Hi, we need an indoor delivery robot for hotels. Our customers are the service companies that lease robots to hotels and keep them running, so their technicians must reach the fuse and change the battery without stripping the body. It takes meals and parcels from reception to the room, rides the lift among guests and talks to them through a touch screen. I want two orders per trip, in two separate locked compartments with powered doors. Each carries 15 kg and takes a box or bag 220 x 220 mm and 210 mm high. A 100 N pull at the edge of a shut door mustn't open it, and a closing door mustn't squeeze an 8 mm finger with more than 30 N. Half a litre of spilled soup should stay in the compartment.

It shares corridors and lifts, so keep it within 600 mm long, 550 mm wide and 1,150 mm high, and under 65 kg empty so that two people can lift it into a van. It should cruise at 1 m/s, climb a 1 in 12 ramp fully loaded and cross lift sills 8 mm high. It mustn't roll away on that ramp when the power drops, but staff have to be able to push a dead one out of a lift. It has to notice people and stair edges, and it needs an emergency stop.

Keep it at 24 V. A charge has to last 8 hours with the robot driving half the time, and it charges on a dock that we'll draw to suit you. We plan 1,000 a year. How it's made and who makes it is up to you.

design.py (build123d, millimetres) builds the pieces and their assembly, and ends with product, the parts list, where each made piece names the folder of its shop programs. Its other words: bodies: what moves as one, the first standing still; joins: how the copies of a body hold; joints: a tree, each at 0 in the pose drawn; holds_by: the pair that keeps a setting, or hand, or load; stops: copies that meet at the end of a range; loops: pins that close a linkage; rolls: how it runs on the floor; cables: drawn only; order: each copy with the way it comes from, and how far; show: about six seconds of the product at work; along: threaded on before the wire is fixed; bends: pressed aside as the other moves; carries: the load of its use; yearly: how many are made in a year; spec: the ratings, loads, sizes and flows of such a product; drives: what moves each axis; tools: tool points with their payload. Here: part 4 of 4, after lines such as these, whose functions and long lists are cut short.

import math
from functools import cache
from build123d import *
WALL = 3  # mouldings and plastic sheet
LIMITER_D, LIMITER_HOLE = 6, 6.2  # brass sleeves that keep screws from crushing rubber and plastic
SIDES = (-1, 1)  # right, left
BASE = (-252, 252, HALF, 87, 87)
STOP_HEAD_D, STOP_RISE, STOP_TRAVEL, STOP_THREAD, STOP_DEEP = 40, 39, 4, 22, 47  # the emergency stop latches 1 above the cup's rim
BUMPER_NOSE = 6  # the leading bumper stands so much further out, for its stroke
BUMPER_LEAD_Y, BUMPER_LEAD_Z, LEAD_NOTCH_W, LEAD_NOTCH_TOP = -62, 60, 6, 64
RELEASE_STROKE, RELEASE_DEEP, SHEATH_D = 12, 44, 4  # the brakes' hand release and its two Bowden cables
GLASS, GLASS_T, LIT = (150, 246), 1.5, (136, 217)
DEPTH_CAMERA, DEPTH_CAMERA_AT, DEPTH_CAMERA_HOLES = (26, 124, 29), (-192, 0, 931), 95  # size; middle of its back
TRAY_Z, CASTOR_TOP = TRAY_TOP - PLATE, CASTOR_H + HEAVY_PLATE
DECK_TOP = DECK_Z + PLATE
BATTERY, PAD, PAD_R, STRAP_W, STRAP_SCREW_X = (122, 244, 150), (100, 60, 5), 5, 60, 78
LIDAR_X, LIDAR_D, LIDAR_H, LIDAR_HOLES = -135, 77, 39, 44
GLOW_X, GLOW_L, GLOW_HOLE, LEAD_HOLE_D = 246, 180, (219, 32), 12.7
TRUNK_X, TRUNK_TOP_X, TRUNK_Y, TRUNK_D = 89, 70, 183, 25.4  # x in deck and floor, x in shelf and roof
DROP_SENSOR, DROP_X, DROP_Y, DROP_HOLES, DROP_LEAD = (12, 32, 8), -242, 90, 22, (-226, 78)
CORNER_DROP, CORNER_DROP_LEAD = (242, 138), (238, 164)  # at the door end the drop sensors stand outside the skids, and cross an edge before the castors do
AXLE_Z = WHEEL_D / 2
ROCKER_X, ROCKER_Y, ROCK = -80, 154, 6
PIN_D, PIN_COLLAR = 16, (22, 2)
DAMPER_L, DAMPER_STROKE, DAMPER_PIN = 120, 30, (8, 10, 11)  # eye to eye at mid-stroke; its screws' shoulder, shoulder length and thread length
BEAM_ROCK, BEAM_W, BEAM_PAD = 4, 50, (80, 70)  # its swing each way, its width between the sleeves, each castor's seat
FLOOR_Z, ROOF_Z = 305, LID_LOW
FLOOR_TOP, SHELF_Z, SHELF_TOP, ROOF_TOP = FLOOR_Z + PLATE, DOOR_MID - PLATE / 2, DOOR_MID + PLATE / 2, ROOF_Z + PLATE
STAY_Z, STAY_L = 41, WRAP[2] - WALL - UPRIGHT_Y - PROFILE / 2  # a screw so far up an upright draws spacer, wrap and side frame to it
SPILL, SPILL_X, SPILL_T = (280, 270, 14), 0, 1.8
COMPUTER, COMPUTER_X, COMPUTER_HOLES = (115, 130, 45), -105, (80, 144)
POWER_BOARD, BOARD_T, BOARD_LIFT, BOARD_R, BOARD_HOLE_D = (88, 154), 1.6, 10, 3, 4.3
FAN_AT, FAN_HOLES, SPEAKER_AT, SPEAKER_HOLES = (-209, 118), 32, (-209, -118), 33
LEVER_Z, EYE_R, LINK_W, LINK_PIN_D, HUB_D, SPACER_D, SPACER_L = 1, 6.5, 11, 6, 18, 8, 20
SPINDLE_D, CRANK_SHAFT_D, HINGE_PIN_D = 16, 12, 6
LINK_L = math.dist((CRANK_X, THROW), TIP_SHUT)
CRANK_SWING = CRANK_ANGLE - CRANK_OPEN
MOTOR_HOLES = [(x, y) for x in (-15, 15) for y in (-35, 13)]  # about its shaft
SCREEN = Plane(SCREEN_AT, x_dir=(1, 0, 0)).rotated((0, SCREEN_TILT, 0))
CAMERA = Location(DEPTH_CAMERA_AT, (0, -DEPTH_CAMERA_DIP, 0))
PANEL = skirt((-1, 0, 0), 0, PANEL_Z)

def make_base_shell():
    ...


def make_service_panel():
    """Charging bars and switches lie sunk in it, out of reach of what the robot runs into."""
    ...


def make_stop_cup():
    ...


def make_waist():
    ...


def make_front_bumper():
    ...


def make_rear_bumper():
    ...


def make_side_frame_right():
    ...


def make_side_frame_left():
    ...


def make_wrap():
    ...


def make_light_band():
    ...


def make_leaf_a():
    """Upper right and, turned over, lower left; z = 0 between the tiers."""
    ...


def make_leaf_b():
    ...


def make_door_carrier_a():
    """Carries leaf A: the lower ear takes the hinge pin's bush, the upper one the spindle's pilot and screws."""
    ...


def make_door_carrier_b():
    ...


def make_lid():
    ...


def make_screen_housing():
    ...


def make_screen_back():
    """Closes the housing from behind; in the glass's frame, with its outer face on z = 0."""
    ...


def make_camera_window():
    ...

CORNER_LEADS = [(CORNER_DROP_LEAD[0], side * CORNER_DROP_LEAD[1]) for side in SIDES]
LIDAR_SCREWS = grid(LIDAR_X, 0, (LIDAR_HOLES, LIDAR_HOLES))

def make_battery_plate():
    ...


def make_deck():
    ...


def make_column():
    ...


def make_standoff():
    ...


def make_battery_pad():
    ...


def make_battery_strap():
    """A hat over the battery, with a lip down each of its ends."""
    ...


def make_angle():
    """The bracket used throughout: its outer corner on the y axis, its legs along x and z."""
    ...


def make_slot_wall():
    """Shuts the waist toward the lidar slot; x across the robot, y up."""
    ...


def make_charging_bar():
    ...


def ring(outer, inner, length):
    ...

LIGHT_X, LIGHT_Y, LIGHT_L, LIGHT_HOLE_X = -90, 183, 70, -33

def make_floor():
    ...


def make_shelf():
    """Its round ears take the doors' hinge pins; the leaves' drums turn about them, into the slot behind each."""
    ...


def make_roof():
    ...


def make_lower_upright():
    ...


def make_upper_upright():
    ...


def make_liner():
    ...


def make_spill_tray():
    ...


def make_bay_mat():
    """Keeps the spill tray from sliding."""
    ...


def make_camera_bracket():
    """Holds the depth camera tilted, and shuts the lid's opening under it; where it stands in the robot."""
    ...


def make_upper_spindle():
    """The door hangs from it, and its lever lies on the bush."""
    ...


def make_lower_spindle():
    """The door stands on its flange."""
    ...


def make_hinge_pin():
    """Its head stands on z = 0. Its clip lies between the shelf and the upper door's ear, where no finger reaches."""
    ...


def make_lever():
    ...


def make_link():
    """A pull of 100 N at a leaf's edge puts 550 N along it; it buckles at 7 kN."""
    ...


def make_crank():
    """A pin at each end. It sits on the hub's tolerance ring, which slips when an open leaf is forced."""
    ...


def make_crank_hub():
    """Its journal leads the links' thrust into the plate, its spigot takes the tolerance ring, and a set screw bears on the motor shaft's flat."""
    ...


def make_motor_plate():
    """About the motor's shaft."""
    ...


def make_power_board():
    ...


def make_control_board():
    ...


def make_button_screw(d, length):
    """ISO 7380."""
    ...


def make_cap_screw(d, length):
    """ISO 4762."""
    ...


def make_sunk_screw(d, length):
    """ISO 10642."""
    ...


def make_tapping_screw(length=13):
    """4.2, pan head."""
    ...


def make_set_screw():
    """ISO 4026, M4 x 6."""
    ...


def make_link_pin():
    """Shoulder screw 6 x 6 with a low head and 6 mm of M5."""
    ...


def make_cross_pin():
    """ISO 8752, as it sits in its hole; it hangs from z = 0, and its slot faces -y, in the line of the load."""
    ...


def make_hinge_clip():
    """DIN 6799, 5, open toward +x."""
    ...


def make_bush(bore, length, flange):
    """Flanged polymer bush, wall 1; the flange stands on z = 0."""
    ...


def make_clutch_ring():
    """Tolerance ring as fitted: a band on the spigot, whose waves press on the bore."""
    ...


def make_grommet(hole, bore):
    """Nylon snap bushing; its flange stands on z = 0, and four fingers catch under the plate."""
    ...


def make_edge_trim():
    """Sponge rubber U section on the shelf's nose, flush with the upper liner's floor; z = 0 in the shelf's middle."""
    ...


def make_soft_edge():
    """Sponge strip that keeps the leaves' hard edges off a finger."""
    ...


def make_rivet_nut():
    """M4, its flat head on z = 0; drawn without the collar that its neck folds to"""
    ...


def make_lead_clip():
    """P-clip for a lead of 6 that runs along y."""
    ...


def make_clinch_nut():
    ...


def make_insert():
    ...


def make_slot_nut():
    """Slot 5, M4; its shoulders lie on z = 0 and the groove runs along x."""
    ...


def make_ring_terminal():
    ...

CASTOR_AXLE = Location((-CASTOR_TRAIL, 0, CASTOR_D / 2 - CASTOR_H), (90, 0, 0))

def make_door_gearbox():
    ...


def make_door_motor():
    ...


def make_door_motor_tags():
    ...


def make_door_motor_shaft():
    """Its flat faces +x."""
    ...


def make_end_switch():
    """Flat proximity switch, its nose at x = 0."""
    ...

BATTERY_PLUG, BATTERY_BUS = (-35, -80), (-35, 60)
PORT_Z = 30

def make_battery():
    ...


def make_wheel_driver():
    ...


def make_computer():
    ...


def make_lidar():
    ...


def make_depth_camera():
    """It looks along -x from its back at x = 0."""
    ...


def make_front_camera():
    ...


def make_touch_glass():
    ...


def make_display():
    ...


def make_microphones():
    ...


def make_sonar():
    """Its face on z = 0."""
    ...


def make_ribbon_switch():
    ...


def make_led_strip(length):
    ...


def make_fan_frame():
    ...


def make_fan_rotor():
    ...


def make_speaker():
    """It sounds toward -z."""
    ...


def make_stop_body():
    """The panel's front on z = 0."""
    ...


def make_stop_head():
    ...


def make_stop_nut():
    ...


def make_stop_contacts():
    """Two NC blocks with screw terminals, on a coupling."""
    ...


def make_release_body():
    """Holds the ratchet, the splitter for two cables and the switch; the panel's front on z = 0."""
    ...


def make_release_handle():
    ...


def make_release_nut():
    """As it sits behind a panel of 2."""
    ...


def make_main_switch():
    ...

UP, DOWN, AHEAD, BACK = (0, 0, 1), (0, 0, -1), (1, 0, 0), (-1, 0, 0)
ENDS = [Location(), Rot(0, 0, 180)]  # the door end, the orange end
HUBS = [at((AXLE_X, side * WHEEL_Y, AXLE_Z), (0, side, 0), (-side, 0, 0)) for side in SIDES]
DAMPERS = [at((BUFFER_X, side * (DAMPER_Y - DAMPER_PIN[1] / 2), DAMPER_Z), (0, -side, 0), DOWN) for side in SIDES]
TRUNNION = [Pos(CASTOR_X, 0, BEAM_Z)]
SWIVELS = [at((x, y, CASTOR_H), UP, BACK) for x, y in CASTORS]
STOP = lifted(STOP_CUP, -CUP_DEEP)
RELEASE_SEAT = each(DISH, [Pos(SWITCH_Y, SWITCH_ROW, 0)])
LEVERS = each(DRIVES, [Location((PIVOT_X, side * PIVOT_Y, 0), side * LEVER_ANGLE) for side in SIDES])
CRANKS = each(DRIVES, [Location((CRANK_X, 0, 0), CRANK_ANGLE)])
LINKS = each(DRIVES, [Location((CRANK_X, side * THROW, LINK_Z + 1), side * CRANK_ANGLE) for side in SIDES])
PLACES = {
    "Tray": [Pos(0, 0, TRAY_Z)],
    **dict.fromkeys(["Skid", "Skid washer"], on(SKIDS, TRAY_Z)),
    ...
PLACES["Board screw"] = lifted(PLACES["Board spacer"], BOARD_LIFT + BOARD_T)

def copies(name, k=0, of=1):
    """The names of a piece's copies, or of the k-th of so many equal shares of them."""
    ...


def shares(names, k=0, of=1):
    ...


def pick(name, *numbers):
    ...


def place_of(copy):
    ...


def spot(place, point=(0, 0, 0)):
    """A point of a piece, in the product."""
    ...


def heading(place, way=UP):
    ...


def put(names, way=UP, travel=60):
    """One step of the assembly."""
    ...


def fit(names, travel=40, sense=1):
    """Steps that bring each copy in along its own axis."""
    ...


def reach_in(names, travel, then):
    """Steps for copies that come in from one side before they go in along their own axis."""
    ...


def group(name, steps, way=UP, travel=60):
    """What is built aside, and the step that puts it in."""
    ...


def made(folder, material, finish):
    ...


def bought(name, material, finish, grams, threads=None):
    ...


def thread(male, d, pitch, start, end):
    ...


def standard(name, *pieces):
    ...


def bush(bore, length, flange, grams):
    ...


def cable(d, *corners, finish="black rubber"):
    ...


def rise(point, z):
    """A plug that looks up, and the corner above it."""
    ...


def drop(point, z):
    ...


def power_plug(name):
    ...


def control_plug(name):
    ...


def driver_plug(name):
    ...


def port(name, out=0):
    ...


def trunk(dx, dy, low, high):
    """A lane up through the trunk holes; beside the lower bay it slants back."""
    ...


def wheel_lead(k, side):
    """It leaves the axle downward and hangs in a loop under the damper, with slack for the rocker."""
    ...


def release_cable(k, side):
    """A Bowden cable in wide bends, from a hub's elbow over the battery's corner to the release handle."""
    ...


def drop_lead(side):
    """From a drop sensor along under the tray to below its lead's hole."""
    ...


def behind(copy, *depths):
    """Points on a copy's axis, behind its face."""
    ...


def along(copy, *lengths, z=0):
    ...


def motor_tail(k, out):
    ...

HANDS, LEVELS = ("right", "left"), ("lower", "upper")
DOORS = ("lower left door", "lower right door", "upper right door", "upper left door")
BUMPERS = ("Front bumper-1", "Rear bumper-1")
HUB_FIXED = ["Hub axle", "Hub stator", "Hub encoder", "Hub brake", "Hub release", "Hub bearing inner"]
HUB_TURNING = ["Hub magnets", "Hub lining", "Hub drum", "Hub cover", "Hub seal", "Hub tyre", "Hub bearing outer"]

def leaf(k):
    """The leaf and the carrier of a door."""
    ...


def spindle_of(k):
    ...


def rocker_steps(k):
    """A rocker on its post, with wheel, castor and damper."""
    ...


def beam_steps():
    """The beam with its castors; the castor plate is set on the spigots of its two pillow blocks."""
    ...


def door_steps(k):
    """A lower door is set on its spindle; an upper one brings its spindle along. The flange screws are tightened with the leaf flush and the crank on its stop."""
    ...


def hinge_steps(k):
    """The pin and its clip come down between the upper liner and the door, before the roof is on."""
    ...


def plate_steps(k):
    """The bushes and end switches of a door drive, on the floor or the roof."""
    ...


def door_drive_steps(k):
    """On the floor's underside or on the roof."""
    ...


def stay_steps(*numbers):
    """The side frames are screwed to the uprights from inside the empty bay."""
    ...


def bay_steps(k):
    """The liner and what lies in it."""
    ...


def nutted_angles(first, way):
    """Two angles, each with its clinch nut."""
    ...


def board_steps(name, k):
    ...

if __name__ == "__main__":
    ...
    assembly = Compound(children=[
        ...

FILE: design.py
        *[place * make_column() for place in PLACES["Column"]],  # Column
        *[place * make_cap_screw(6, 80) for place in PLACES["Column screw"]],  # Column screw
        PLACES["Battery plate"][0] * make_battery_plate(),  # Battery plate-1
        *[place * make_button_screw(4, 8) for place in PLACES["Battery screw"]],  # Battery screw
        *[place * make_battery_pad() for place in PLACES["Battery pad"]],  # Battery pad
        PLACES["Battery"][0] * make_battery(),  # Battery-1
        PLACES["Battery strap"][0] * make_battery_strap(),  # Battery strap-1
        *[place * make_button_screw(4, 8) for place in PLACES["Strap screw"]],  # Strap screw
        PLACES["Wheel driver"][0] * make_wheel_driver(),  # Wheel driver-1
        *[place * make_button_screw(4, 8) for place in PLACES["Driver screw"]],  # Driver screw
        *[place * make_lead_clip() for place in PLACES["Lead clip"]],  # Lead clip
        *[place * ring(9, 4.3, 0.8) for place in PLACES["Clip washer"]],  # Clip washer
        *[place * make_button_screw(4, 10) for place in PLACES["Clip screw"]],  # Clip screw
        *[place * make_grommet(LEAD_HOLE_D, 9.5) for place in PLACES["Lead grommet"]],  # Lead grommet
        *[place * make_grommet(TRUNK_D, 21) for place in PLACES["Trunk grommet"]],  # Trunk grommet
        PLACES["Power board"][0] * make_power_board(),  # Power board-1
        PLACES["Control board"][0] * make_control_board(),  # Control board-1
        *[place * ring(8, 4.3, BOARD_LIFT) for place in PLACES["Board spacer"]],  # Board spacer
        PLACES["Underglow strip"][0] * make_led_strip(GLOW_L),  # Underglow strip-1
        PLACES["Deck"][0] * make_deck(),  # Deck-1
        *[place * make_button_screw(6, 16) for place in PLACES["Deck screw"]],  # Deck screw
        PLACES["Lidar"][0] * make_lidar(),  # Lidar-1
        *[place * make_button_screw(3, 10) for place in PLACES["Lidar screw"]],  # Lidar screw
        *[place * make_standoff() for place in PLACES["Standoff"]],  # Standoff
        *[place * make_button_screw(5, 16) for place in PLACES["Standoff screw"]],  # Standoff screw
        PLACES["Front bumper"][0] * make_front_bumper(),  # Front bumper-1

        PLACES["Rear bumper"][0] * make_rear_bumper(),  # Rear bumper-1
        *[place * make_ribbon_switch() for place in PLACES["Ribbon switch"]],  # Ribbon switch
        *[place * ring(LIMITER_D, 4.3, WALL) for place in PLACES["Bumper sleeve"]],  # Bumper sleeve
        *[place * ring(12, 4.3, 1) for place in PLACES["Bumper washer"]],  # Bumper washer
        *[place * make_button_screw(4, 8) for place in PLACES["Bumper screw"]],  # Bumper screw
        PLACES["Base shell"][0] * make_base_shell(),  # Base shell-1
        PLACES["Waist"][0] * make_waist(),  # Waist-1
        PLACES["Wrap"][0] * make_wrap(),  # Wrap-1
        PLACES["Side frame right"][0] * make_side_frame_right(),  # Side frame right-1
        PLACES["Side frame left"][0] * make_side_frame_left(),  # Side frame left-1
        PLACES["Light band"][0] * make_light_band(),  # Light band-1
        PLACES["Lid"][0] * make_lid(),  # Lid-1
        *[place * make_button_screw(4, 8) for place in PLACES["Shell screw"]],  # Shell screw
        *[place * make_rivet_nut() for place in PLACES["Rivet nut"]],  # Rivet nut
        PLACES["Service panel"][0] * make_service_panel(),  # Service panel-1
        *[place * make_button_screw(4, 14) for place in PLACES["Panel screw"]],  # Panel screw
        PLACES["Main switch"][0] * make_main_switch(),  # Main switch-1
        PLACES["Release body"][0] * make_release_body(),  # Release body-1
        PLACES["Release handle"][0] * make_release_handle(),  # Release handle-1
        PLACES["Release nut"][0] * make_release_nut(),  # Release nut-1
        *[place * make_sonar() for place in PLACES["Sonar"]],  # Sonar
        *[place * make_charging_bar() for place in PLACES["Charging bar"]],  # Charging bar
        *[place * ring(LIMITER_D, 4.3, WALL) for place in PLACES["Bar sleeve"]],  # Bar sleeve
        *[place * make_ring_terminal() for place in PLACES["Ring terminal"]],  # Ring terminal
        *[place * ring(9, 4.3, 0.8) for place in PLACES["Bar washer"]],  # Bar washer
        *[place * make_button_screw(4, 8) for place in PLACES["Bar screw"]],  # Bar screw
        *[place * make_button_screw(4, 10) for place in PLACES["Terminal screw"]],  # Terminal screw
        PLACES["Stop cup"][0] * make_stop_cup(),  # Stop cup-1
        PLACES["Stop body"][0] * make_stop_body(),  # Stop body-1
        PLACES["Stop head"][0] * make_stop_head(),  # Stop head-1
        PLACES["Stop nut"][0] * make_stop_nut(),  # Stop nut-1
        PLACES["Stop contacts"][0] * make_stop_contacts(),  # Stop contacts-1
        *[place * make_angle() for place in PLACES["Angle"]],  # Angle
        *[place * make_button_screw(4, 6) for place in PLACES["Angle screw"]],  # Angle screw
        *[place * make_clinch_nut() for place in PLACES["Clinch nut"]],  # Clinch nut
        *[place * make_tapping_screw() for place in PLACES["Waist screw"]],  # Waist screw
        PLACES["Slot wall"][0] * make_slot_wall(),  # Slot wall-1
        *[place * make_button_screw(4, 6) for place in PLACES["Wall screw"]],  # Wall screw
        PLACES["Floor"][0] * make_floor(),  # Floor-1
        *[place * make_sunk_screw(5, 16) for place in PLACES["Floor screw"]],  # Floor screw
        *[place * make_lower_upright() for place in PLACES["Lower upright"]],  # Lower upright
        *[place * make_upper_upright() for place in PLACES["Upper upright"]],  # Upper upright
        *[place * make_button_screw(5, 16) for place in PLACES["Upright screw"]],  # Upright screw
        *[place * make_slot_nut() for place in PLACES["Slot nut"]],  # Slot nut
        PLACES["Shelf"][0] * make_shelf(),  # Shelf-1
        PLACES["Edge trim"][0] * make_edge_trim(),  # Edge trim-1
        *[place * make_hinge_pin() for place in PLACES["Hinge pin"]],  # Hinge pin
        *[place * make_hinge_clip() for place in PLACES["Hinge clip"]],  # Hinge clip
        *[place * make_liner() for place in PLACES["Liner"]],  # Liner
        *[place * make_button_screw(4, 8) for place in PLACES["Liner screw"]],  # Liner screw
        *[place * make_bay_mat() for place in PLACES["Bay mat"]],  # Bay mat
        *[place * make_spill_tray() for place in PLACES["Spill tray"]],  # Spill tray
        *[place * make_leaf_a() for place in PLACES["Leaf A"]],  # Leaf A
        *[place * make_leaf_b() for place in PLACES["Leaf B"]],  # Leaf B
        *[place * make_door_carrier_a() for place in PLACES["Door carrier A"]],  # Door carrier A
        *[place * make_door_carrier_b() for place in PLACES["Door carrier B"]],  # Door carrier B
        *[place * make_tapping_screw() for place in PLACES["Leaf screw"]],  # Leaf screw
        *[place * make_soft_edge() for place in PLACES["Soft edge"]],  # Soft edge
        *[place * make_bush(HINGE_PIN_D, 4, 12) for place in PLACES["Door bush"]],  # Door bush
        *[place * make_cap_screw(5, 10) for place in PLACES["Carrier screw"]],  # Carrier screw
        *[place * make_bush(SPINDLE_D, 6, 24) for place in PLACES["Spindle bush"]],  # Spindle bush
        *[place * ring(CRANK_SHAFT_D + 2, CRANK_SHAFT_D + 0.02, 4) for place in PLACES["Crank bush"]],  # Crank bush
        *[place * make_lower_spindle() for place in PLACES["Lower spindle"]],  # Lower spindle
        *[place * make_upper_spindle() for place in PLACES["Upper spindle"]],  # Upper spindle
        *[place * make_lever() for place in PLACES["Lever"]],  # Lever
        *[place * make_cross_pin() for place in PLACES["Cross pin"]],  # Cross pin
        *[place * make_link_pin() for place in PLACES["Lever pin"]],  # Lever pin
        *[place * make_link() for place in PLACES["Link"]],  # Link
        *[place * make_bush(LINK_PIN_D, 4, 12) for place in PLACES["Link bush"]],  # Link bush
        *[place * make_crank() for place in PLACES["Crank"]],  # Crank
        *[place * make_crank_hub() for place in PLACES["Crank hub"]],  # Crank hub
        *[place * make_clutch_ring() for place in PLACES["Clutch ring"]],  # Clutch ring
        *[place * make_link_pin() for place in PLACES["Crank pin"]],  # Crank pin
        *[place * make_set_screw() for place in PLACES["Set screw"]],  # Set screw
        *[place * make_motor_plate() for place in PLACES["Motor plate"]],  # Motor plate
        *[place * make_door_gearbox() for place in PLACES["Door gearbox"]],  # Door gearbox
        *[place * make_door_motor() for place in PLACES["Door motor"]],  # Door motor
        *[place * make_door_motor_tags() for place in PLACES["Door motor tags"]],  # Door motor tags
        *[place * make_door_motor_shaft() for place in PLACES["Door motor shaft"]],  # Door motor shaft
        *[place * make_sunk_screw(4, 10) for place in PLACES["Motor screw"]],  # Motor screw
        *[place * ring(SPACER_D, 4.3, SPACER_L) for place in PLACES["Motor spacer"]],  # Motor spacer
        *[place * ring(9, 4.3, 0.8) for place in PLACES["Spacer washer"]],  # Spacer washer
        *[place * make_cap_screw(4, 30) for place in PLACES["Spacer screw"]],  # Spacer screw
        *[place * make_end_switch() for place in PLACES["End switch"]],  # End switch
        *[place * make_button_screw(3, 10) for place in PLACES["End switch screw"]],  # End switch screw
        *[place * make_button_screw(4, 8) for place in PLACES["Band screw"]],  # Band screw
        *[place * make_tapping_screw() for place in PLACES["Frame screw"]],  # Frame screw
        *[place * ring(10, 4.3, STAY_L) for place in PLACES["Stay spacer"]],  # Stay spacer
        *[place * make_tapping_screw(45) for place in PLACES["Stay screw"]],  # Stay screw
        *[place * make_button_screw(4, 8) for place in PLACES["Wrap screw"]],  # Wrap screw
        PLACES["Roof"][0] * make_roof(),  # Roof-1
        *[place * make_tapping_screw() for place in PLACES["Hanger screw"]],  # Hanger screw
        *[place * make_led_strip(LIGHT_L) for place in PLACES["Band strip"]],  # Band strip
        PLACES["Computer"][0] * make_computer(),  # Computer-1
        *[place * make_button_screw(4, 6) for place in PLACES["Computer screw"]],  # Computer screw
        PLACES["Fan frame"][0] * make_fan_frame(),  # Fan frame-1
        PLACES["Fan rotor"][0] * make_fan_rotor(),  # Fan rotor-1
        *[place * make_button_screw(3, 14) for place in PLACES["Fan screw"]],  # Fan screw
        PLACES["Speaker"][0] * make_speaker(),  # Speaker-1
        *[place * make_button_screw(3, 6) for place in PLACES["Speaker screw"]],  # Speaker screw
        PLACES["Camera bracket"][0] * make_camera_bracket(),  # Camera bracket-1
        *[place * make_button_screw(4, 6) for place in PLACES["Bracket screw"]],  # Bracket screw
        PLACES["Depth camera"][0] * make_depth_camera(),  # Depth camera-1
        *[place * make_button_screw(4, 6) for place in PLACES["Camera screw"]],  # Camera screw
        *[place * make_insert() for place in PLACES["Lid insert"]],  # Lid insert
        *[place * make_button_screw(4, 12) for place in PLACES["Lid screw"]],  # Lid screw
        PLACES["Camera window"][0] * make_camera_window(),  # Camera window-1
        PLACES["Front camera"][0] * make_front_camera(),  # Front camera-1
        PLACES["Screen housing"][0] * make_screen_housing(),  # Screen housing-1
        PLACES["Touch glass"][0] * make_touch_glass(),  # Touch glass-1
        PLACES["Display"][0] * make_display(),  # Display-1
        PLACES["Microphones"][0] * make_microphones(),  # Microphones-1
        PLACES["Screen back"][0] * make_screen_back(),  # Screen back-1
        *[place * make_tapping_screw() for place in PLACES["Back screw"]],  # Back screw
        *[place * make_tapping_screw() for place in PLACES["Screen screw"]],  # Screen screw
        *[place * make_button_screw(4, 16) for place in PLACES["Board screw"]],  # Board screw
    ])

HUB = "6.5 inch brushless hub servo motor, 24 V 150 W, 6 N m, with Hall sensors, 1024-line encoder, spring-applied 5 N m brake with cable hand release, and solid tyre"
CASTOR = "swivel castor, top plate 77 x 67, 75 x 25 polyurethane, 75 kg"
GEAR_MOTOR = "worm gear motor 24 V 10 rpm, 3.5 N m, 58 x 40, shaft 8 mm"
EMERGENCY_STOP = "emergency stop button 22 mm to IEC 60947-5-5, 40 mm head with flush lock, latching, key release, 2 NC"
RELEASE = "panel T-handle pull 16 mm with twin Bowden cables, stroke 12, ratchet lock freed by a quarter turn, with changeover switch"
DAMPER = "hydraulic damper with eyes 6/15, stroke 30, length 135, 6 N s/mm in and 1.5 N s/mm out, 800 N"
FAN = "axial fan 40 x 40 x 10, 12 V, 11 m3/h"
TOUCH_SCREEN = "10.1 inch LCD touch screen 1280 x 800 with its driver board, 12 V 5 W"
WHITE, STEEL, STAINLESS, SHEET_ALLOY, BAR_ALLOY = "#e9ebea plastic", "mild steel S235", "stainless steel 303", "aluminium 5052-H32", "aluminium 6061-T6"
RUBBER_FOOT = "rubber foot 25 x 20, screw hole M5, 14 kg"
LINK_PIN = bought("low-head shoulder screw 6 x 6, M5 x 6, class 12.9", "alloy steel, hardened", "blackened steel", 3.9, [thread(True, 5, 0.8, (0, 0, 0), (0, 0, -6))])

product = {
    "name": "Hotel delivery robot",
    "yearly": 1000,
    "pieces": {
        "Base shell": made("base_shell", "ABS", WHITE),
        "Service panel": made("service_panel", "ABS", WHITE),
        "Stop cup": made("stop_cup", "ABS", "black plastic"),
        "Waist": made("waist", "ABS", WHITE),
        "Front bumper": made("front_bumper", "TPE", "black rubber"),
        "Rear bumper": made("rear_bumper", "TPE", "black rubber"),
        "Side frame right": made("side_frame_right", "ABS", WHITE),
        "Side frame left": made("side_frame_left", "ABS", WHITE),
        "Wrap": made("wrap", "ABS", "#e0702f plastic"),
        "Light band": made("light_band", "acrylic", "#1f5fff plastic"),
        "Leaf A": made("leaf_a", "ABS", "#d5d9da plastic"),
        "Leaf B": made("leaf_b", "ABS", "#d5d9da plastic"),
        "Lid": made("lid", "ABS", WHITE),
        "Screen housing": made("screen_housing", "ABS", WHITE),
        "Screen back": made("screen_back", SHEET_ALLOY, "plain aluminium"),
        "Camera window": made("camera_window", "acrylic", "#15171a plastic"),
        "Liner": made("liner", "ABS", "#d5d9da plastic"),
        "Spill tray": made("spill_tray", "PP", "grey plastic"),
        "Bay mat": made("bay_mat", "silicone", "grey rubber"),
        "Tray": made("tray", STEEL, "black paint"),
        "Battery plate": made("battery_plate", STEEL, "black paint"),
        "Castor plate": made("castor_plate", STEEL, "zinc steel"),
        "Board plate": made("board_plate", STEEL, "zinc steel"),
        "Sleeve": made("sleeve", BAR_ALLOY, "plain aluminium"),
        "Column": made("column", BAR_ALLOY, "plain aluminium"),
        "Deck": made("deck", SHEET_ALLOY, "plain aluminium"),
        "Standoff": made("standoff", BAR_ALLOY, "black anodised aluminium"),
        "Slot wall": made("slot_wall", SHEET_ALLOY, "black paint"),
        "Battery strap": made("battery_strap", STEEL, "zinc steel"),
        "Battery pad": made("battery_pad", "foam", "black rubber"),
        "Charging bar": made("charging_bar", "brass C260", "nickel"),
        "Angle": made("angle", STEEL, "zinc steel"),
        "Rocker post": made("rocker_post", BAR_ALLOY, "plain aluminium"),
        "Rocker pin": made("rocker_pin", STAINLESS, "stainless steel"),
        "Castor arm": made("castor_arm", STEEL, "zinc steel"),
        "Wheel carrier": made("wheel_carrier", BAR_ALLOY, "plain aluminium"),
        "Axle clamp": made("axle_clamp", STEEL, "zinc steel"),
        "Castor beam": made("castor_beam", STEEL, "zinc steel"),
        "Trunnion": made("trunnion", STAINLESS, "stainless steel"),
        "Pillow block": made("pillow_block", BAR_ALLOY, "plain aluminium"),
        "Lower buffer": made("buffer", "rubber NBR", "black rubber"),
        "Upper buffer": made("buffer", "rubber NBR", "black rubber"),
        "Stop pillar": made("stop_pillar", BAR_ALLOY, "plain aluminium"),
        "Floor": made("floor", SHEET_ALLOY, "plain aluminium"),
        "Shelf": made("shelf", SHEET_ALLOY, "plain aluminium"),
        "Roof": made("roof", SHEET_ALLOY, "plain aluminium"),
        "Lower upright": made("lower_upright", "aluminium 6063-T6", "plain aluminium"),
        "Upper upright": made("upper_upright", "aluminium 6063-T6", "plain aluminium"),
        "Camera bracket": made("camera_bracket", SHEET_ALLOY, "plain aluminium"),
        "Door carrier A": made("door_carrier_a", STEEL, "zinc steel"),
        "Door carrier B": made("door_carrier_b", STEEL, "zinc steel"),
        "Lower spindle": made("lower_spindle", STAINLESS, "stainless steel"),
        "Upper spindle": made("upper_spindle", STAINLESS, "stainless steel"),
        "Hinge pin": made("hinge_pin", STAINLESS, "stainless steel"),
        "Lever": made("lever", STEEL, "zinc steel"),
        "Link": made("link", STEEL, "zinc steel"),
        "Crank": made("crank", STEEL, "zinc steel"),
        "Crank hub": made("crank_hub", STAINLESS, "stainless steel"),
        "Motor plate": made("motor_plate", SHEET_ALLOY, "plain aluminium"),
        "Power board": made("power_board", "FR4", "green plastic"),
        "Control board": made("control_board", "FR4", "green plastic"),

        "Hub axle": bought(HUB, "steel", "steel", 110),
        "Hub stator": bought(HUB, "electrical steel, copper", "copper", 1150),
        "Hub encoder": bought(HUB, "FR4", "green plastic", 15),
        "Hub brake": bought(HUB, "steel, copper", "zinc steel", 220),
        "Hub release": bought(HUB, "steel", "steel", 2.3),
        "Hub lining": bought(HUB, "friction composite", "dark grey plastic", 9),
        "Hub magnets": bought(HUB, "neodymium on a steel ring", "nickel", 250),
        "Hub drum": bought(HUB, "aluminium", "dark grey paint", 620),
        "Hub cover": bought(HUB, "aluminium", "dark grey paint", 160),
        "Hub seal": bought(HUB, "rubber NBR", "black rubber", 2),
        "Hub tyre": bought(HUB, "rubber", "black rubber", 400),
        "Hub bearing inner": bought(HUB, "bearing steel", "steel", 14),
        "Hub bearing outer": bought(HUB, "bearing steel", "steel", 25),
        "Castor top": bought(CASTOR, "zinc steel", "zinc steel", 153),
        "Castor fork": bought(CASTOR, "zinc steel", "zinc steel", 194),
        "Castor wheel": bought(CASTOR, "polyurethane on a nylon core", "dark grey plastic", 87),
        "Damper tube": bought(DAMPER, "steel", "black paint", 48),
        "Damper rod": bought(DAMPER, "steel", "chrome", 24),
        "Door gearbox": bought(GEAR_MOTOR, "zinc alloy", "zinc alloy", 230, [thread(False, 4, 0.7, (y, x, 0), (y, x, -6)) for x, y in MOTOR_HOLES]),
        "Door motor": bought(GEAR_MOTOR, "nickel steel", "nickel", 160),
        "Door motor tags": bought(GEAR_MOTOR, "brass", "brass", 0.22),
        "Door motor shaft": bought(GEAR_MOTOR, "steel", "steel", 18.7),
        "End switch": bought("flat inductive proximity switch 24 x 8 x 6, 12 V, NPN", "pbt", "black plastic", 6),
        "Battery": bought("lithium iron phosphate battery pack 25.6 V 24 Ah, 30 A peak, with protection board, thermistor and fuel gauge, RS485", "cells in an ABS case", "dark blue plastic", 6200),
        "Wheel driver": bought("two-channel hub servo driver 24 V, 2 x 15 A peak, CAN", "aluminium", "black paint", 420),
        "Computer": bought("fanless navigation computer 12 V 20 W with Wi-Fi, 4G and audio amplifier", "aluminium", "dark grey paint", 750),
        "Lidar": bought("2D lidar 360 degrees, 30 m, 5 V 2 W", "pc", "black plastic", 190, [thread(False, 3, 0.5, (x - LIDAR_X, y, 0), (x - LIDAR_X, y, 7)) for x, y in LIDAR_SCREWS]),
        "Depth camera": bought("stereo depth camera, USB, 5 V 3 W", "aluminium", "plain aluminium", 115, [thread(False, 4, 0.7, (0, y, 0), (-6, y, 0)) for y in (-DEPTH_CAMERA_HOLES / 2, DEPTH_CAMERA_HOLES / 2)]),
        "Front camera": bought("USB camera module 38 x 11, 5 V 1 W", "FR4", "black plastic", 5),
        "Microphones": bought("four-microphone line array, USB, 5 V", "FR4", "black plastic", 9),
        "Touch glass": bought(TOUCH_SCREEN, "glass", "#101214 plastic", 28),
        "Display": bought(TOUCH_SCREEN, "glass", "#55d0f0 plastic", 380),
        "Sonar": bought("sealed ultrasonic sensor 16 mm, 40 kHz, 5 V, RS485", "aluminium", "black paint", 7),
        "Drop sensor": bought("infrared drop sensor 32 x 12 x 8, 5 V, range 100, output on while it sees the floor", "pc", "black plastic", 5),
        "Ribbon switch": bought("pressure-sensitive ribbon switch 14 x 4, 24 V, normally open, with 8k2 end resistor", "pvc", "black rubber", 55),
        "Underglow strip": bought("self-adhesive LED strip, blue, 12 V 2.5 W, 180 long", "polyimide", "#1f5fff plastic", 5),
        "Band strip": bought("self-adhesive LED strip, blue, 12 V 1 W, 70 long", "polyimide", "#1f5fff plastic", 2),
        "Fan frame": bought(FAN, "pbt, glass-filled", "black plastic", 9.9),
        "Fan rotor": bought(FAN, "pbt, glass-filled, on a steel ring magnet", "dark grey plastic", 6.8),
        "Speaker": bought("loudspeaker with a flat front flange, 40 x 40 x 20, 8 ohm, 3 W", "zinc steel", "zinc steel", 44),
        "Stop body": bought(EMERGENCY_STOP, "pa6", "black plastic", 14, [thread(True, STOP_THREAD, 1.5, (0, 0, -13), (0, 0, -0.5))]),
        "Stop head": bought(EMERGENCY_STOP, "pa6", "red plastic", 26),
        "Stop nut": bought(EMERGENCY_STOP, "pa6", "grey plastic", 4, [thread(False, STOP_THREAD, 1.5, (0, 0, -8), (0, 0, -2))]),
        "Stop contacts": bought(EMERGENCY_STOP, "pa6", "grey plastic", 28),
        "Release body": bought(RELEASE, "stainless steel 304", "stainless steel", 55, [thread(True, 16, 1, (0, 0, 0), (0, 0, -15))]),
        "Release handle": bought(RELEASE, "pa6 on a steel stem", "black plastic", 18),
        "Release nut": bought(RELEASE, "nickel brass", "nickel", 2.4, [thread(False, 16, 1, (0, 0, -2), (0, 0, -5))]),
        "Main switch": bought("round snap-in rocker switch, hole 23, panel 3 mm, on-off, 20 A 30 V DC", "pa6", "black plastic", 8.5),
        "Ring terminal": bought("crimp ring terminal M4 for 2.5 mm2, heavy pattern", "copper, tinned", "tin", 1.5),

        "Rocker bush": bush(PIN_D, 12, 24, 1.22),
        "Beam bush": bush(PIN_D, 12, 24, 1.22),
        "Spindle bush": bush(SPINDLE_D, 6, 24, 0.75),
        "Crank bush": bought("plain sleeve bush 12 x 14 x 4, plastic", "filled pa6 with solid lubricant", "dark grey plastic", 0.24),
        "Door bush": bush(HINGE_PIN_D, 4, 12, 0.22),
        "Link bush": bush(LINK_PIN_D, 4, 12, 0.22),
        "Rocker shim": bought("shim washer DIN 988 16 x 22 x 1", "steel", "steel", 1.4),
        "Circlip": bought("shaft circlip DIN 471 16 x 1, groove 15.2 x 1.1", "spring steel", "blackened spring steel", 0.756),
        "Cross pin": bought("slotted spring pin ISO 8752 4 x 30, heavy duty, 11.24 kN", "spring steel", "blackened steel", 1.77),
        **dict.fromkeys(["Upper damper pin", "Lower damper pin"],
                        bought("shoulder screw 8 x 10, M6, ISO 7379, 12.9", "alloy steel 12.9", "blackened steel", 11.1, [thread(True, 6, 1, (0, 0, 0), (0, 0, -DAMPER_PIN[2]))])),
        "Skid": bought(RUBBER_FOOT, "rubber", "black rubber", 8.7),
        "Skid washer": bought(RUBBER_FOOT, "zinc steel", "zinc steel", 0.8),
        "Edge trim": bought("sponge rubber U edge trim for 5 mm plate, 13.5 x 11, cut to 280", "EPDM foam", "black rubber", 12),
        "Soft edge": bought("self-adhesive EPDM sponge strip 10 x 8, cut to 258", "EPDM foam", "black rubber", 3),
        "Rivet nut": bought("blind rivet nut M4, flat head, sheet 0.5-3, steel", "zinc steel", "zinc steel", 1.38, [thread(False, 4, 0.7, (0, 0, -5.5), (0, 0, -10))]),
        "Lever pin": LINK_PIN,
        "Crank pin": LINK_PIN,
        "Board spacer": bought("aluminium round spacer M4 x 10, plain, outside 8", "aluminium", "plain aluminium", 0.97),
        "Motor spacer": bought("aluminium round spacer M4 x 20, plain, outside 8", "aluminium", "plain aluminium", 1.93),
        "Stay spacer": bought("aluminium round spacer M4 x 12, plain, outside 10", "aluminium", "plain aluminium", 2.07),
        "Bumper washer": bought("large or penny washer ISO7093 M4, 12 x 1, zinc steel", "zinc steel", "zinc steel", 0.77),
        **dict.fromkeys(["Bumper sleeve", "Bar sleeve"], bought("brass round spacer M4 x 3, plain, outside 6", "brass", "brass", 0.35)),
        "Clutch ring": bought("tolerance ring for a 14 bore and a 12.5 shaft, 6 wide, slips at 3 N m", "stainless spring steel 301", "stainless steel", 0.8),
        "Trunk grommet": bought("nylon snap bushing for a 25.4 hole, bore 21, panel to 4.8", "pa6", "black plastic", 1.4),
        "Lead grommet": bought("nylon snap bushing for a 12.7 hole, bore 9.5, panel to 4.8", "pa6", "black plastic", 0.5),
        "Lead clip": bought("nylon P-clip 6 mm, 10 wide, M4, black", "pa6", "black plastic", 0.65),
        "Slot nut": bought("T-slot nut for profile, slot 5, M4, drop-in with ball, steel", "mild steel", "zinc steel", 2.4, [thread(False, 4, 0.7, (0, 0, 0.8), (0, 0, -3.7))]),
        **standard("CLINCH M4", "Clinch nut"),
        **standard("DIN6799 5", "Hinge clip"),
        **standard("INSERT M4x8", "Lid insert"),
        **standard("ISO4026 M4x6", "Set screw"),
        **standard("ISO4762 M4x30", "Spacer screw"),
        **standard("ISO4762 M5x10", "Carrier screw"),
        **standard("ISO4762 M6x20", "Arm screw", "Trunnion screw"),
        **standard("ISO4762 M6x40", "Clamp screw"),
        **standard("ISO4762 M6x80", "Column screw"),
        **standard("ISO7089 M4", "Spacer washer", "Bar washer", "Clip washer"),
        **standard("ISO7380 M3x6", "Speaker screw"),
        **standard("ISO7380 M3x10", "Lidar screw", "End switch screw"),
        **standard("ISO7380 M3x12", "Sensor screw"),
        **standard("ISO7380 M3x14", "Fan screw"),
        **standard("ISO7380 M4x6", "Angle screw", "Wall screw", "Computer screw", "Bracket screw", "Camera screw"),
        **standard("ISO7380 M4x8", "Battery screw", "Strap screw", "Driver screw", "Bumper screw", "Shell screw", "Bar screw", "Liner screw", "Band screw", "Wrap screw"),
        **standard("ISO7380 M4x10", "Clip screw", "Terminal screw"),
        **standard("ISO7380 M4x12", "Lid screw"),
        **standard("ISO7380 M4x14", "Panel screw"),
        **standard("ISO7380 M4x16", "Board screw"),
        **standard("ISO7380 M5x10", "Skid screw"),
        **standard("ISO7380 M5x16", "Post top screw", "Pillar screw", "Standoff screw", "Upright screw"),
        **standard("ISO7380 M6x16", "Deck screw"),
        **standard("ISO7380 M8x10", "Castor screw"),
        **standard("ISO10642 M4x10", "Motor screw"),
        **standard("ISO10642 M5x16", "Post screw", "Pillow screw", "Floor screw"),
        **standard("TAPPING 4.2x13", "Waist screw", "Leaf screw", "Frame screw", "Hanger screw", "Back screw", "Screen screw"),
        **standard("TAPPING 4.2x45", "Stay screw"),
    },
    "bodies": {
        "chassis": ["Tray-1"],
        **{f"{hand} rocker": shares(["Wheel carrier", "Rocker bush", "Castor arm", "Arm screw", "Axle clamp", "Clamp screw", "Upper buffer", "Lower damper pin", *HUB_FIXED], k, 2) + shares(["Castor top", "Castor screw"], 2 + k, 4)
           for k, hand in enumerate(HANDS)},
        "castor beam": shares(["Castor beam", "Trunnion", "Trunnion screw"]) + shares(["Castor top", "Castor screw"], 0, 2),
        **{f"{hand} wheel": shares(HUB_TURNING, k, 2) for k, hand in enumerate(HANDS)},
        **{f"{hand} damper {part}": copies(f"Damper {part}", k, 2) for k, hand in enumerate(HANDS) for part in ("tube", "rod")},
        **{f"castor fork {k + 1}": copies("Castor fork", k, 4) for k in range(4)},
        **{f"castor wheel {k + 1}": copies("Castor wheel", k, 4) for k in range(4)},
        **{door: [*leaf(k), spindle_of(k), *shares(["Leaf screw", "Soft edge", "Door bush", "Carrier screw", "Lever", "Cross pin", "Lever pin"], k, 4), *[f"Hinge pin-{k - 1}", f"Hinge clip-{k - 1}"] * (k > 1)]
           for k, door in enumerate(DOORS)},
        **{f"{tier} crank": shares(["Crank", "Clutch ring", "Crank hub", "Door motor shaft", "Set screw", "Crank pin"], k, 2) for k, tier in enumerate(LEVELS)},
        **{f"{door} link": shares(["Link", "Link bush"], k, 4) for k, door in enumerate(DOORS)},
        "fan rotor": ["Fan rotor-1"],
        "stop head": ["Stop head-1"],
        "release handle": ["Release handle-1"],
    },
    # Screws that turn or shake are set with medium threadlocker, which is not listed: those of rockers, posts, trunnion, pillow blocks, columns, castors, dampers, spindles, link pins and crank hubs
    "joins": [
        *[[f"Clutch ring-{k}", f"{name}-{k}", "press"] for k in (1, 2) for name in ("Crank", "Crank hub")],  # above 3 N m it slips, and the end switches find the crank again
        *[[copy, f"Wheel carrier-{k + 1}", "press"] for k in range(2) for copy in copies("Rocker bush", k, 2)],
        *[[f"Rocker pin-{k}", f"Rocker post-{k}", "press"] for k in (1, 2)],
        *[[f"Beam bush-{k}", f"Pillow block-{k}", "press"] for k in (1, 2)],
        *[[f"Circlip-{k}", f"Rocker pin-{k}", "snap"] for k in (1, 2)],
        *[[f"Hinge clip-{k}", f"Hinge pin-{k}", "snap"] for k in (1, 2)],
        *[[f"Cross pin-{k + 1}", copy, "press"] for k in range(4) for copy in (f"Lever-{k + 1}", spindle_of(k))],
        *[[copy, plate, "press"] for k, plate in enumerate(("Floor-1", "Roof-1")) for copy in shares(["Spindle bush", "Crank bush"], k, 2)],
        *[[f"Door bush-{k + 1}", leaf(k)[1], "press"] for k in range(4)],
        *[[copy, f"Link-{k + 1}", "press"] for k in range(4) for copy in copies("Link bush", k, 4)],
        *[[copy, "Base shell-1", "crimp"] for copy in copies("Rivet nut")],
        *[[copy, f"Angle-{k + 3}", "press"] for k, copy in enumerate(copies("Clinch nut"))],  # clinched: the sheet flows into the nut's groove
        *[[copy, "Lid-1", "press"] for copy in copies("Lid insert")],  # knurled, and melted in
        ["Main switch-1", "Service panel-1", "snap"],
        *[[copy, plate, "snap"] for copy, plate in zip(shares(["Lead grommet", "Trunk grommet"]), ["Tray-1"] * 3 + ["Roof-1"] * 2 + ["Floor-1", "Shelf-1", "Roof-1"])],
        *[[copy, holder, "glue"] for copy, holder in zip(shares(["Lower buffer", "Upper buffer"]), ["Tray-1"] * 4 + copies("Castor arm"))],
        ["Edge trim-1", "Shelf-1", "glue"],
        *[[copy, leaf(k)[0], "glue"] for k, copy in enumerate(copies("Soft edge"))],
        *[[copy, holder, "glue"] for copy, holder in zip(copies("Sonar"), ["Base shell-1"] * 2 + ["Waist-1"] * 2)],
        *[[copy, holder, "glue"] for copy, holder in zip(copies("Battery pad"), ["Battery plate-1", "Battery plate-1", "Battery strap-1"])],
        *[[copy, holder, "glue"] for copy, holder in zip(copies("Ribbon switch"), BUMPERS)],
        *[[copy, "Roof-1", "glue"] for copy in copies("Band strip")],
        ["Underglow strip-1", "Tray-1", "glue"],
        ["Stop cup-1", "Base shell-1", "glue"],
        ["Camera window-1", "Lid-1", "glue"],
        ["Front camera-1", "Camera window-1", "glue"],
        ["Touch glass-1", "Screen housing-1", "glue"],
        ["Display-1", "Touch glass-1", "glue"],
        ["Microphones-1", "Screen housing-1", "glue"],
        *[[copy, holder, "rests"] for copy, holder in zip(shares(["Bay mat", "Spill tray", "Hinge pin"]), shares(["Liner", "Bay mat"]) + [leaf(2)[1], leaf(3)[1]])],
    ],
    "joints": [
        *[{"name": f"{hand} rocker", "type": "hinge", "on": "chassis", "moves": f"{hand} rocker", "at": [ROCKER_X, side * ROCKER_Y, AXLE_Z], "axis": [0, 1, 0], "range": [-ROCK, ROCK], "holds_by": "load"}
          for hand, side in zip(HANDS, SIDES)],
        *[{"name": f"{hand} wheel", "type": "hinge", "on": f"{hand} rocker", "moves": f"{hand} wheel", "at": spot(place), "axis": [0, -1, 0]} for hand, place in zip(HANDS, HUBS)],
        *[{"name": f"{hand} damper eye", "type": "hinge", "on": "chassis", "moves": f"{hand} damper tube", "at": spot(place), "axis": [0, 1, 0]} for hand, place in zip(HANDS, DAMPERS)],
        *[{"name": f"{hand} damper", "type": "slide", "on": f"{hand} damper tube", "moves": f"{hand} damper rod", "at": spot(place, (DAMPER_L / 2, 0, 0)), "axis": DOWN} for hand, place in zip(HANDS, DAMPERS)],
        {"name": "castor beam", "type": "hinge", "on": "chassis", "moves": "castor beam", "at": spot(TRUNNION[0]), "axis": AHEAD, "range": [-BEAM_ROCK, BEAM_ROCK], "holds_by": "load"},
        *[{"name": f"castor swivel {k + 1}", "type": "hinge", "on": body, "moves": f"castor fork {k + 1}", "at": spot(SWIVELS[k]), "axis": UP}
          for k, body in enumerate(("castor beam", "castor beam", "right rocker", "left rocker"))],
        *[{"name": f"castor wheel {k + 1}", "type": "hinge", "on": f"castor fork {k + 1}", "moves": f"castor wheel {k + 1}", "at": spot(place * CASTOR_AXLE), "axis": [0, -1, 0]} for k, place in enumerate(SWIVELS)],
        *[{"name": f"{tier} doors", "type": "hinge", "on": "chassis", "moves": f"{tier} crank", "at": spot(place), "axis": heading(place, DOWN), "range": [0, round(CRANK_SWING, 2)]} for tier, place in zip(LEVELS, CRANKS)],
        *[{"name": door, "type": "hinge", "on": "chassis", "moves": door, "at": spot(place), "axis": [0, 0, math.copysign(1, place.position.Y)]} for door, place in zip(DOORS, LEVERS)],
        *[{"name": f"{door} link", "type": "hinge", "on": f"{LEVELS[k // 2]} crank", "moves": f"{door} link", "at": spot(LINKS[k]), "axis": UP} for k, door in enumerate(DOORS)],
        {"name": "fan", "type": "hinge", "on": "chassis", "moves": "fan rotor", "at": spot(PLACES["Fan rotor"][0]), "axis": UP},
        # The stop's head latches when pressed, and only its key frees it: it needs no grip in its well. The relay then stays open until a new start from the screen
        {"name": "emergency stop", "type": "slide", "on": "chassis", "moves": "stop head", "at": spot(STOP[0], (0, 0, STOP_RISE)), "axis": heading(STOP[0], DOWN), "range": [0, STOP_TRAVEL]},
        # Pulled, the handle stays out and holds both brakes off without any current, so that a dead robot can be wheeled away
        {"name": "release", "type": "slide", "on": "chassis", "moves": "release handle", "at": spot(RELEASE_SEAT[0]), "axis": heading(RELEASE_SEAT[0]), "range": [0, RELEASE_STROKE],
         "holds_by": ["Release body-1", "Release handle-1"]},
    ],
    "loops": [
        *[{"between": [f"{door} link", door], "at": spot(place, (LINK_L, 0, 0)), "axis": UP} for door, place in zip(DOORS, LINKS)],
        *[{"between": [f"{hand} damper rod", f"{hand} rocker"], "at": spot(place, (DAMPER_L, 0, 0)), "axis": [0, 1, 0]} for hand, place in zip(HANDS, DAMPERS)],
    ],
    "stops": [stop for k in range(2) for stop in (
        {"joint": f"{HANDS[k]} rocker", "at": ROCK, "between": [f"Wheel carrier-{k + 1}", f"Lower buffer-{k + 1}"]},
        {"joint": f"{HANDS[k]} rocker", "at": -ROCK, "between": [f"Upper buffer-{k + 1}", f"Stop pillar-{k + 1}"]},
        {"joint": "castor beam", "at": -SIDES[k] * BEAM_ROCK, "between": ["Castor beam-1", f"Lower buffer-{k + 3}"]},
        *[{"joint": f"{LEVELS[k]} doors", "at": end, "between": [f"Crank-{k + 1}", f"Motor spacer-{3 * k + 1}"]} for end in (0, round(CRANK_SWING, 2))])],
    "bends": [["Edge trim-1", leaf(k)[0]] for k in range(4)],

    "drives": [
        *[{"joint": f"{hand} wheel", "by": shares(["Hub stator", "Hub magnets"], k, 2), "rated": 6, "peak": 12, "speed": 810, "brake": True} for k, hand in enumerate(HANDS)],
        # The bridges hold the door motors to 1.4 N m opening and 0.9 closing, which would be 21 N on a finger of 8 between hard edges.
        # The controller turns them back when their current rises before an end. Their worms lock
        *[{"joint": f"{tier} doors", "by": shares(["Door gearbox", "Door motor shaft"], k, 2), "rated": 1.4, "peak": 1.4, "speed": 48, "brake": True} for k, tier in enumerate(LEVELS)],
    ],
    "rolls": {"along": BACK, "wheels": [[f"{hand} wheel", f"Hub tyre-{k + 1}"] for k, hand in enumerate(HANDS)] + [[f"castor wheel {k}", f"Castor wheel-{k}"] for k in range(1, 5)]},
    "tools": [{"on": copy, "at": spot(place_of(copy), (0, 0, SPILL_T)), "payload_kg": 15} for copy in copies("Spill tray")],
    "carries": [{"on": [copy], "newtons": 150, "at": spot(place_of(copy), (0, 0, SPILL_T))} for copy in copies("Spill tray")],
    # Supply rails
    #   Battery, 25.6 V, 30 A peak, on an XT60 with plus at its square end: through the 30 A fuse. The bars charge it through a diode, 4 A.
    #   Switched rail, 3 A: from the fuse through a resettable fuse and the main switch. The stop chain has a smaller one, and runs through the stop's two NC contacts.
    #   Motor rail, 30 A peak: from the fuse through the 40 A relay. A start pulse precharges it; the relay's coil then holds itself on the stop chain, until the stop,
    #     the release handle or the controller breaks it. While the robot stands the rail is dead and the brakes are set.
    #   Door rail, 0.6 A: from the stop chain through its own fuse, so that the doors work while the robot stands braked.
    #   12 V, 5 A (3.3 A at most are drawn): step-down converter on the control board, from the switched rail. 5 V, 1 A, and 3.3 V for the logic: regulators beside it.
    # Loads and inputs
    #   Hub motors, Hall sensors and encoders: wheel driver, one lead each; the driver takes the motor rail (2 x 15 A peak) and CAN from the power board.
    #   Hub brakes, 0.4 A each, two more cores of those leads: fed with the relay's coil and switched by a MOSFET, which holds them off at half duty, 5 W for both.
    #     Without current they hold 118 N, a slope of 8 degrees loaded. Two Bowden cables from the release handle free them by hand.
    #   Door motors, limited to 0.3 A opening and 0.2 A closing: one DRV8870 each on the control board, with its current read; the lower one's lead runs down the trunk.
    #   End switches: 12 V and an input each on the control board. Fan, band strips and underglow: 12 V, switched there by a MOSFET.
    #   Emergency stop: drops the relay, sets the brakes and cuts the door rail, and goes to the wheel driver's stop input and the control board, which reads the motor rail to find a welded contact.
    #   Ribbon switches (read against their end resistors, so that a broken lead shows), drop sensors (two to a plug, each with its own input), the release handle's switch and the bars' voltage: power board, then the trunk's signal cable.
    #   Sonars and the battery's gauge: 5 V and RS485 from the power board's plugs. Computer and screen: 12 V from the control board.
    #   RS485 and CAN each cross a TVS array at the control board's trunk socket.
    #   Lidar, both cameras, microphones, screen and speaker: the computer's ports; a serial link joins it to the control board.
    # Run time: 41 W standing and 70 to 81 W at 1 m/s; driving half the time, 80% of the pack's 614 Wh last 8 hours.
    # The leads end in keyed plugs, are tied into looms, and have slack for the battery, the panel, the cabinet and the lid to come off; plugs, ties and slack are not drawn
    "cables": [
        cable(7, *rise(spot(PLACES["Battery"][0], (*BATTERY_PLUG, BATTERY[2] + 6)), 226), (-85, -58, 226), *drop(power_plug("battery"), 226), finish="red rubber"),
        cable(3, *rise(spot(PLACES["Battery"][0], (*BATTERY_BUS, BATTERY[2] + 6)), 213), *drop(power_plug("battery bus"), 213)),
        cable(4, *behind("Main switch-1", 25), *drop(power_plug("switch"), behind("Main switch-1", 25)[0][2]), finish="red rubber"),
        cable(3, *[spot(RELEASE_SEAT[0], (0, -4.5, -RELEASE_DEEP - out)) for out in (0, 13)], *drop(power_plug("release"), 163)),
        *[release_cable(k, side) for k, side in enumerate(SIDES)],
        cable(3, *along("Ring terminal-1", 14, 30, z=2.1), (-214, 0, 150), *drop(power_plug("charge"), 150)),
        cable(3, *along("Ring terminal-2", 14, 42, z=2.1), (-214, 7, 146), *drop(power_plug("charge"), 146), finish="red rubber"),
        cable(7, *rise(power_plug("wheels"), 224), *drop(driver_plug("supply"), 224), finish="red rubber"),
        cable(4, *rise(power_plug("wheel bus"), 211), (-90, 24, 211), *drop(driver_plug("bus"), 211)),
        *[wheel_lead(k, side) for k, side in enumerate(SIDES)],
        *[cable(3, *rise(spot(Pos(driver_plug(f"{hand} wheel")), (-6, 0, 0)), 206), (80, side * 14, 206), (-70, side * 14, 206), *drop(power_plug("brakes"), 206)) for hand, side in zip(HANDS, SIDES)],
        cable(4, *behind("Stop contacts-1", STOP_DEEP, STOP_DEEP + 15), (135, -12, 211), (110, -32, 211), *drop(power_plug("stop"), 211)),
        cable(3, (BASE[1] + 0.5, BUMPER_LEAD_Y, BUMPER_LEAD_Z), *rise((222, BUMPER_LEAD_Y, BUMPER_LEAD_Z), 206), (-70, -62, 206), (-125, -36, 206), *drop(power_plug("front bumper"), 206)),
        cable(3, (BASE[0] - BUMPER_NOSE - 0.5, -BUMPER_LEAD_Y, BUMPER_LEAD_Z), *rise((-222, -BUMPER_LEAD_Y, BUMPER_LEAD_Z), 176), (-186, 66, 176), *drop(power_plug("rear bumper"), 176)),
        cable(2.5, *drop_lead(-1), (DROP_LEAD[0], -DROP_LEAD[1], 205), (-170, -72, 205), *drop(power_plug("right drop"), 205)),
        cable(2.5, *drop_lead(1), (*DROP_LEAD, 165), *drop(power_plug("left drop"), 165)),
        *[cable(2.5, (x, side * (CORNER_DROP[1] + DROP_SENSOR[1] / 2), TRAY_Z - 6.5), *rise((x, y, TRAY_Z - 6.5), 196), (170, side * 105, 231), (-110, side * 100, 231),
                *drop(power_plug(f"{hand} drop"), 231)) for hand, side, (x, y) in zip(HANDS, SIDES, CORNER_LEADS)],
        cable(2.5, *[(GLOW_X - x, GLOW_HOLE[1], TRAY_Z - z) for x, z in ((5, 1.5), (8, 1.5), (15, 6))], *rise((*GLOW_HOLE, TRAY_Z - 6), 215), (100, 34, 215), (-120, 34, 215), *drop(power_plug("glow"), 215)),
        *[cable(3, *behind(copy, 15, run), *drop(power_plug("rear sonar"), behind(copy, run)[0][2])) for copy, run in zip(pick("Sonar", 1, 2), (100, 80))],
        *[cable(2.5, *behind(f"Sonar-{3 + k}", 15), (201, side * 11, 256), (201, side * 9, 231), (-100, side * 9, 231), *drop(power_plug("front sonar"), 231)) for k, side in enumerate(SIDES)],
        cable(6, *rise(power_plug("trunk power"), 217), (-20, 46, 217), (52, 104, 217), *trunk(-6, -4, 217, 902), *drop(control_plug("trunk power"), 902), finish="red rubber"),
        cable(6, *rise(power_plug("trunk signal"), 224), (-95, 108, 224), (48, 112, 224), (52, 172, 224), *trunk(-6, 4, 224, 896), (30, 150, 896), *drop(control_plug("trunk signal"), 896)),
        cable(4, *rise((LIDAR_X, 0, DECK_TOP), 224), (-60, 28, 224), (20, 28, 224), (100, 56, 224), (100, 110, 224), *trunk(2, 5, 224, 907), (75, 100, 907), (40, 48, 907), port("lidar", 30), port("lidar")),
        cable(4, *motor_tail(0, 78), *trunk(7, -3, motor_tail(0, 0)[0][2], 898), (88, 70, 898), *drop(control_plug("lower motor"), 898)),
        cable(2.5, *along("End switch-1", 24, 45, z=3), (104, 102, FLOOR_Z - 3), (86.5, 122, 290), (86.5, 150, 290), *trunk(0, -8, 290, 890), (94, 60, 890), *drop(control_plug("lower ends"), 890)),
        cable(2.5, *along("End switch-2", 24, 34, z=3), *[(x, y, FLOOR_Z - 3) for x, y in ((192, 78), (104, 108))], (83.5, 126, 294), (83.5, 150, 294), *trunk(4, -8, 294, 886),
              (92, 170, 886), (98, 50, 886), *drop(control_plug("lower ends"), 886)),
        cable(4, *motor_tail(1, 16), (95, -104, 900), *drop(control_plug("upper motor"), 900)),
        cable(2.5, *along("End switch-3", 24, 40, z=3), (100, -84, ROOF_TOP + 3), (82, -56, 896), *drop(control_plug("upper ends"), 896)),
        cable(2.5, *along("End switch-4", 24, 34, z=3), *[(x, y, ROOF_TOP + 3) for x, y in ((192, -78), (100, -92))], (86, -52, 900), *drop(control_plug("upper ends"), 900)),
        cable(4, port("supply"), *drop(control_plug("computer"), port("supply")[2]), finish="red rubber"),
        cable(4, port("link"), *drop(control_plug("link"), port("link")[2])),
        cable(4, *rise(control_plug("screen"), 912), (60, 30, 912), (100, 30, 912), *[spot(SCREEN.location, (15, 30, z)) for z in (-50, -GLASS_T - 13)], finish="red rubber"),
        cable(4, port("screen"), port("screen", 14), (-10, 4, 912), (56, 40, 912), (100, 40, 912), *[spot(SCREEN.location, (15, 40, z)) for z in (-50, -GLASS_T - 13)]),
        cable(3, spot(PLACES["Front camera"][0], (19, 0, 3)), (209, 55, 879), (150, 55, 903), (90, 20, 903), (20, -20, 903), port("camera", 35), port("camera")),
        cable(3, spot(PLACES["Microphones"][0], (-5.5, 30, -1.5)), (180, 30, 908), (110, 26, 907), (85, -26, 907), (20, -36, 907), port("microphones", 35), port("microphones")),
        cable(3, spot(CAMERA, (0, 0, -4)), spot(CAMERA, (14, 0, -10)), *[(x, y, ROOF_TOP + PORT_Z) for x, y in ((-175, 0), (-200, 6), (-200, 30), (COMPUTER_X - COMPUTER[0] / 2 - 4, 30))]),
        cable(2, *[(x, SPEAKER_AT[1], ROOF_TOP + 15) for x in (SPEAKER_AT[0] + 15, -60)], (-32, -100, port("speaker")[2]), port("speaker", 11), port("speaker")),
        cable(2, *[(x, FAN_AT[1], ROOF_TOP + 6) for x in (FAN_AT[0] + 20, -70)], (-36, 90, 888), (-36, 46, 888), *drop(control_plug("fan"), 888)),
        *[cable(2, *[(LIGHT_X + LIGHT_L / 2 + x, side * LIGHT_Y, ROOF_Z - z) for x, z in ((0, 1.2), (3, 1.2), (10, 5.5))],
                *rise((LIGHT_HOLE_X, side * LIGHT_Y, ROOF_Z - 5.5), 886), *drop(control_plug(f"{hand} light"), 886)) for hand, side in zip(HANDS, SIDES)],
    ],
    # For service: the panel at the orange end bares the fuse and the power board's plugs. The lid comes off by four screws, the whole cabinet by four through the lower liner,
    # then the waist, the slot wall and the base shell, which bares wheels and driver. The battery comes out from below, on the shelf of the service kit's stand.
    "order": [
        *put("Tray-1"), *put("Underglow strip-1", DOWN, 10), *put(pick("Lead grommet", 1, 2, 3), UP, 15), *put(copies("Lower buffer"), UP, 10),
        *fit(copies("Drop sensor"), 20), *fit(copies("Sensor screw"), 20), *[step for k in range(4) for step in put(shares(["Skid", "Skid washer"], k, 4), DOWN, 20)], *fit(copies("Skid screw"), 30),
        *rocker_steps(0), *rocker_steps(1), *fit(copies("Post screw"), 60),
        *put(copies("Sleeve"), UP, 200), *beam_steps(), *put("Board plate-1", UP, 150),
        *put(copies("Column"), UP, 150), *fit(copies("Column screw"), 120),
        *group("strap", put("Battery strap-1") + put("Battery pad-3", DOWN, 100), UP, 150), *put(copies("Strap screw"), UP, 150),
        *put("Wheel driver-1", UP, 150), *put(copies("Driver screw"), UP, 150), *board_steps("Power board", 0),
        *[step for name in ("Lead clip", "Clip washer", "Clip screw") for step in put(copies(name), UP, 150)],
        *group("deck", [*put("Deck-1"), *put("Lidar-1"), *fit(copies("Lidar screw"), 20), *put(copies("Standoff")), *fit(copies("Standoff screw"), 20)], UP, 140),
        *put(shares(["Deck screw", "Post top screw", "Pillar screw"]), UP, 90),
        *[step for k, end in enumerate(ENDS) for step in group(f"bumper {k + 1}", put(BUMPERS[k]) + put(copies("Ribbon switch", k, 2), DOWN, 30), heading(end, AHEAD), 160)],
        *[step for name in ("Bumper sleeve", "Bumper washer", "Bumper screw") for step in put(copies(name), UP, 270)],
        *group("shell", [
            *put("Base shell-1"), *fit(pick("Sonar", 1, 2) + copies("Rivet nut")),
            *group("stop", put("Stop cup-1") + fit(["Stop body-1", "Stop head-1"]) + fit(["Stop nut-1"], 40, -1) + fit(["Stop contacts-1"], 40, -1), AHEAD, 100)], UP, 260),
        *put(copies("Shell screw"), UP, 80),
        *group("panel", [
            *put("Service panel-1"), *fit(["Main switch-1", *copies("Charging bar")]), *fit(["Release body-1", "Release handle-1"], 70), *fit(["Release nut-1"], 50, -1),
            *[step for name in ("Bar sleeve", "Ring terminal", "Bar washer", "Bar screw", "Terminal screw") for step in fit(copies(name), 20)]], PANEL.z_dir, 70),
        *fit(copies("Panel screw"), 30),
        *group("waist", put("Waist-1") + fit(pick("Sonar", 3, 4), 40) + put(pick("Angle", 1, 2), BACK, 60) + fit(copies("Waist screw"), 60), UP, 120),
        *put(pick("Angle screw", 1, 2), UP, 100),
        *group("slot wall", put("Slot wall-1") + nutted_angles(0, AHEAD) + fit(copies("Wall screw")), UP, 120), *put(pick("Angle screw", 3, 4), UP, 100),
        *group("floor", [
            *put("Floor-1"), *put("Trunk grommet-1"), *plate_steps(0), *put(copies("Lower spindle"), UP, 50), *door_drive_steps(0), *put(copies("Lower upright")), *fit(copies("Upright screw", 0, 4), 80),
            *nutted_angles(2, UP), *put(pick("Angle screw", 5, 6))], UP, 100),
        *put(copies("Floor screw"), UP, 300),
        *group("skin", put("Wrap-1") + put("Side frame right-1", (0, -1, 0)) + put("Side frame left-1", (0, 1, 0)) + fit(copies("Frame screw"), 30), UP, 400),
        *fit(copies("Wrap screw"), 60), *stay_steps(1, 2, 4, 5),
        *bay_steps(0), *door_steps(0), *door_steps(1),
        *group("shelf", [
            *put("Shelf-1"), *put("Trunk grommet-2", UP, 20), *put("Edge trim-1", AHEAD, 20), *put(copies("Upper upright")), *fit(copies("Upright screw", 1, 4), 30),
            *put(copies("Slot nut"), UP, 50), *put("Light band-1"), *fit(copies("Band screw"), 40)], UP, 320),
        *put(copies("Upright screw", 2, 4), UP, 310), *stay_steps(3, 6),
        *bay_steps(1), *door_steps(2), *hinge_steps(0), *door_steps(3), *hinge_steps(1),
        *group("roof", [
            *put("Roof-1"), *put(["Trunk grommet-3", *pick("Lead grommet", 4, 5)]), *put(copies("Band strip"), DOWN, 10), *plate_steps(1),
            *put(pick("Angle", 7, 8, 9, 10)), *put(pick("Angle screw", 7, 8, 9, 10), UP, 70),
            *board_steps("Control board", 1), *put("Computer-1", UP, 70), *put(copies("Computer screw"), UP, 70),
            *put(["Fan frame-1", "Fan rotor-1"], UP, 70), *put(copies("Fan screw"), UP, 70), *put("Speaker-1", UP, 70), *put(copies("Speaker screw"), UP, 70),
            *group("camera", put("Camera bracket-1") + put("Depth camera-1", heading(CAMERA, BACK)) + fit(copies("Camera screw"), 30), UP, 70), *put(copies("Bracket screw"), UP, 100)]),
        *put(copies("Upright screw", 3, 4), UP, 110), *fit(copies("Hanger screw"), 30),
        *door_drive_steps(1),
        *group("lid", [
            *put("Lid-1"), *fit(copies("Lid insert"), 30),
            *group("eye", put("Camera window-1") + put("Front camera-1", BACK, 20), AHEAD, 20),
            *group("screen", [
                *put("Screen housing-1"), *put(["Touch glass-1", "Display-1"], SCREEN.z_dir, 30), *put("Microphones-1", -SCREEN.z_dir, 30),
                *put("Screen back-1", -SCREEN.z_dir, 20), *fit(copies("Back screw"), 20)], SCREEN.z_dir),
            *fit(copies("Screen screw"), 130)], UP, 110),
        *reach_in(pick("Lid screw", 1, 2), 25, (-60, 0, 0)),
        *fit(pick("Lid screw", 3, 4), 25),
        *put("Battery-1", DOWN, 160), *group("hatch", put("Battery plate-1") + put(pick("Battery pad", 1, 2), UP, 10), DOWN, 30), *fit(copies("Battery screw"), 20),
    ],
    "show": [
        {"move": {"roll": 500}, "seconds": 1.6},
        {"move": {"upper doors": int(CRANK_SWING)}, "seconds": 1.3},
        {"move": {"lower doors": int(CRANK_SWING)}, "seconds": 1.3},
        {"move": {"upper doors": 0, "lower doors": 0}, "seconds": 1.3},
        {"move": {"roll": 900}, "seconds": 1.2},
    ],
    "spec": {"size": [526, 470, 1010], "grams": 52000, "volts": 24, "run_hours": 8},
}
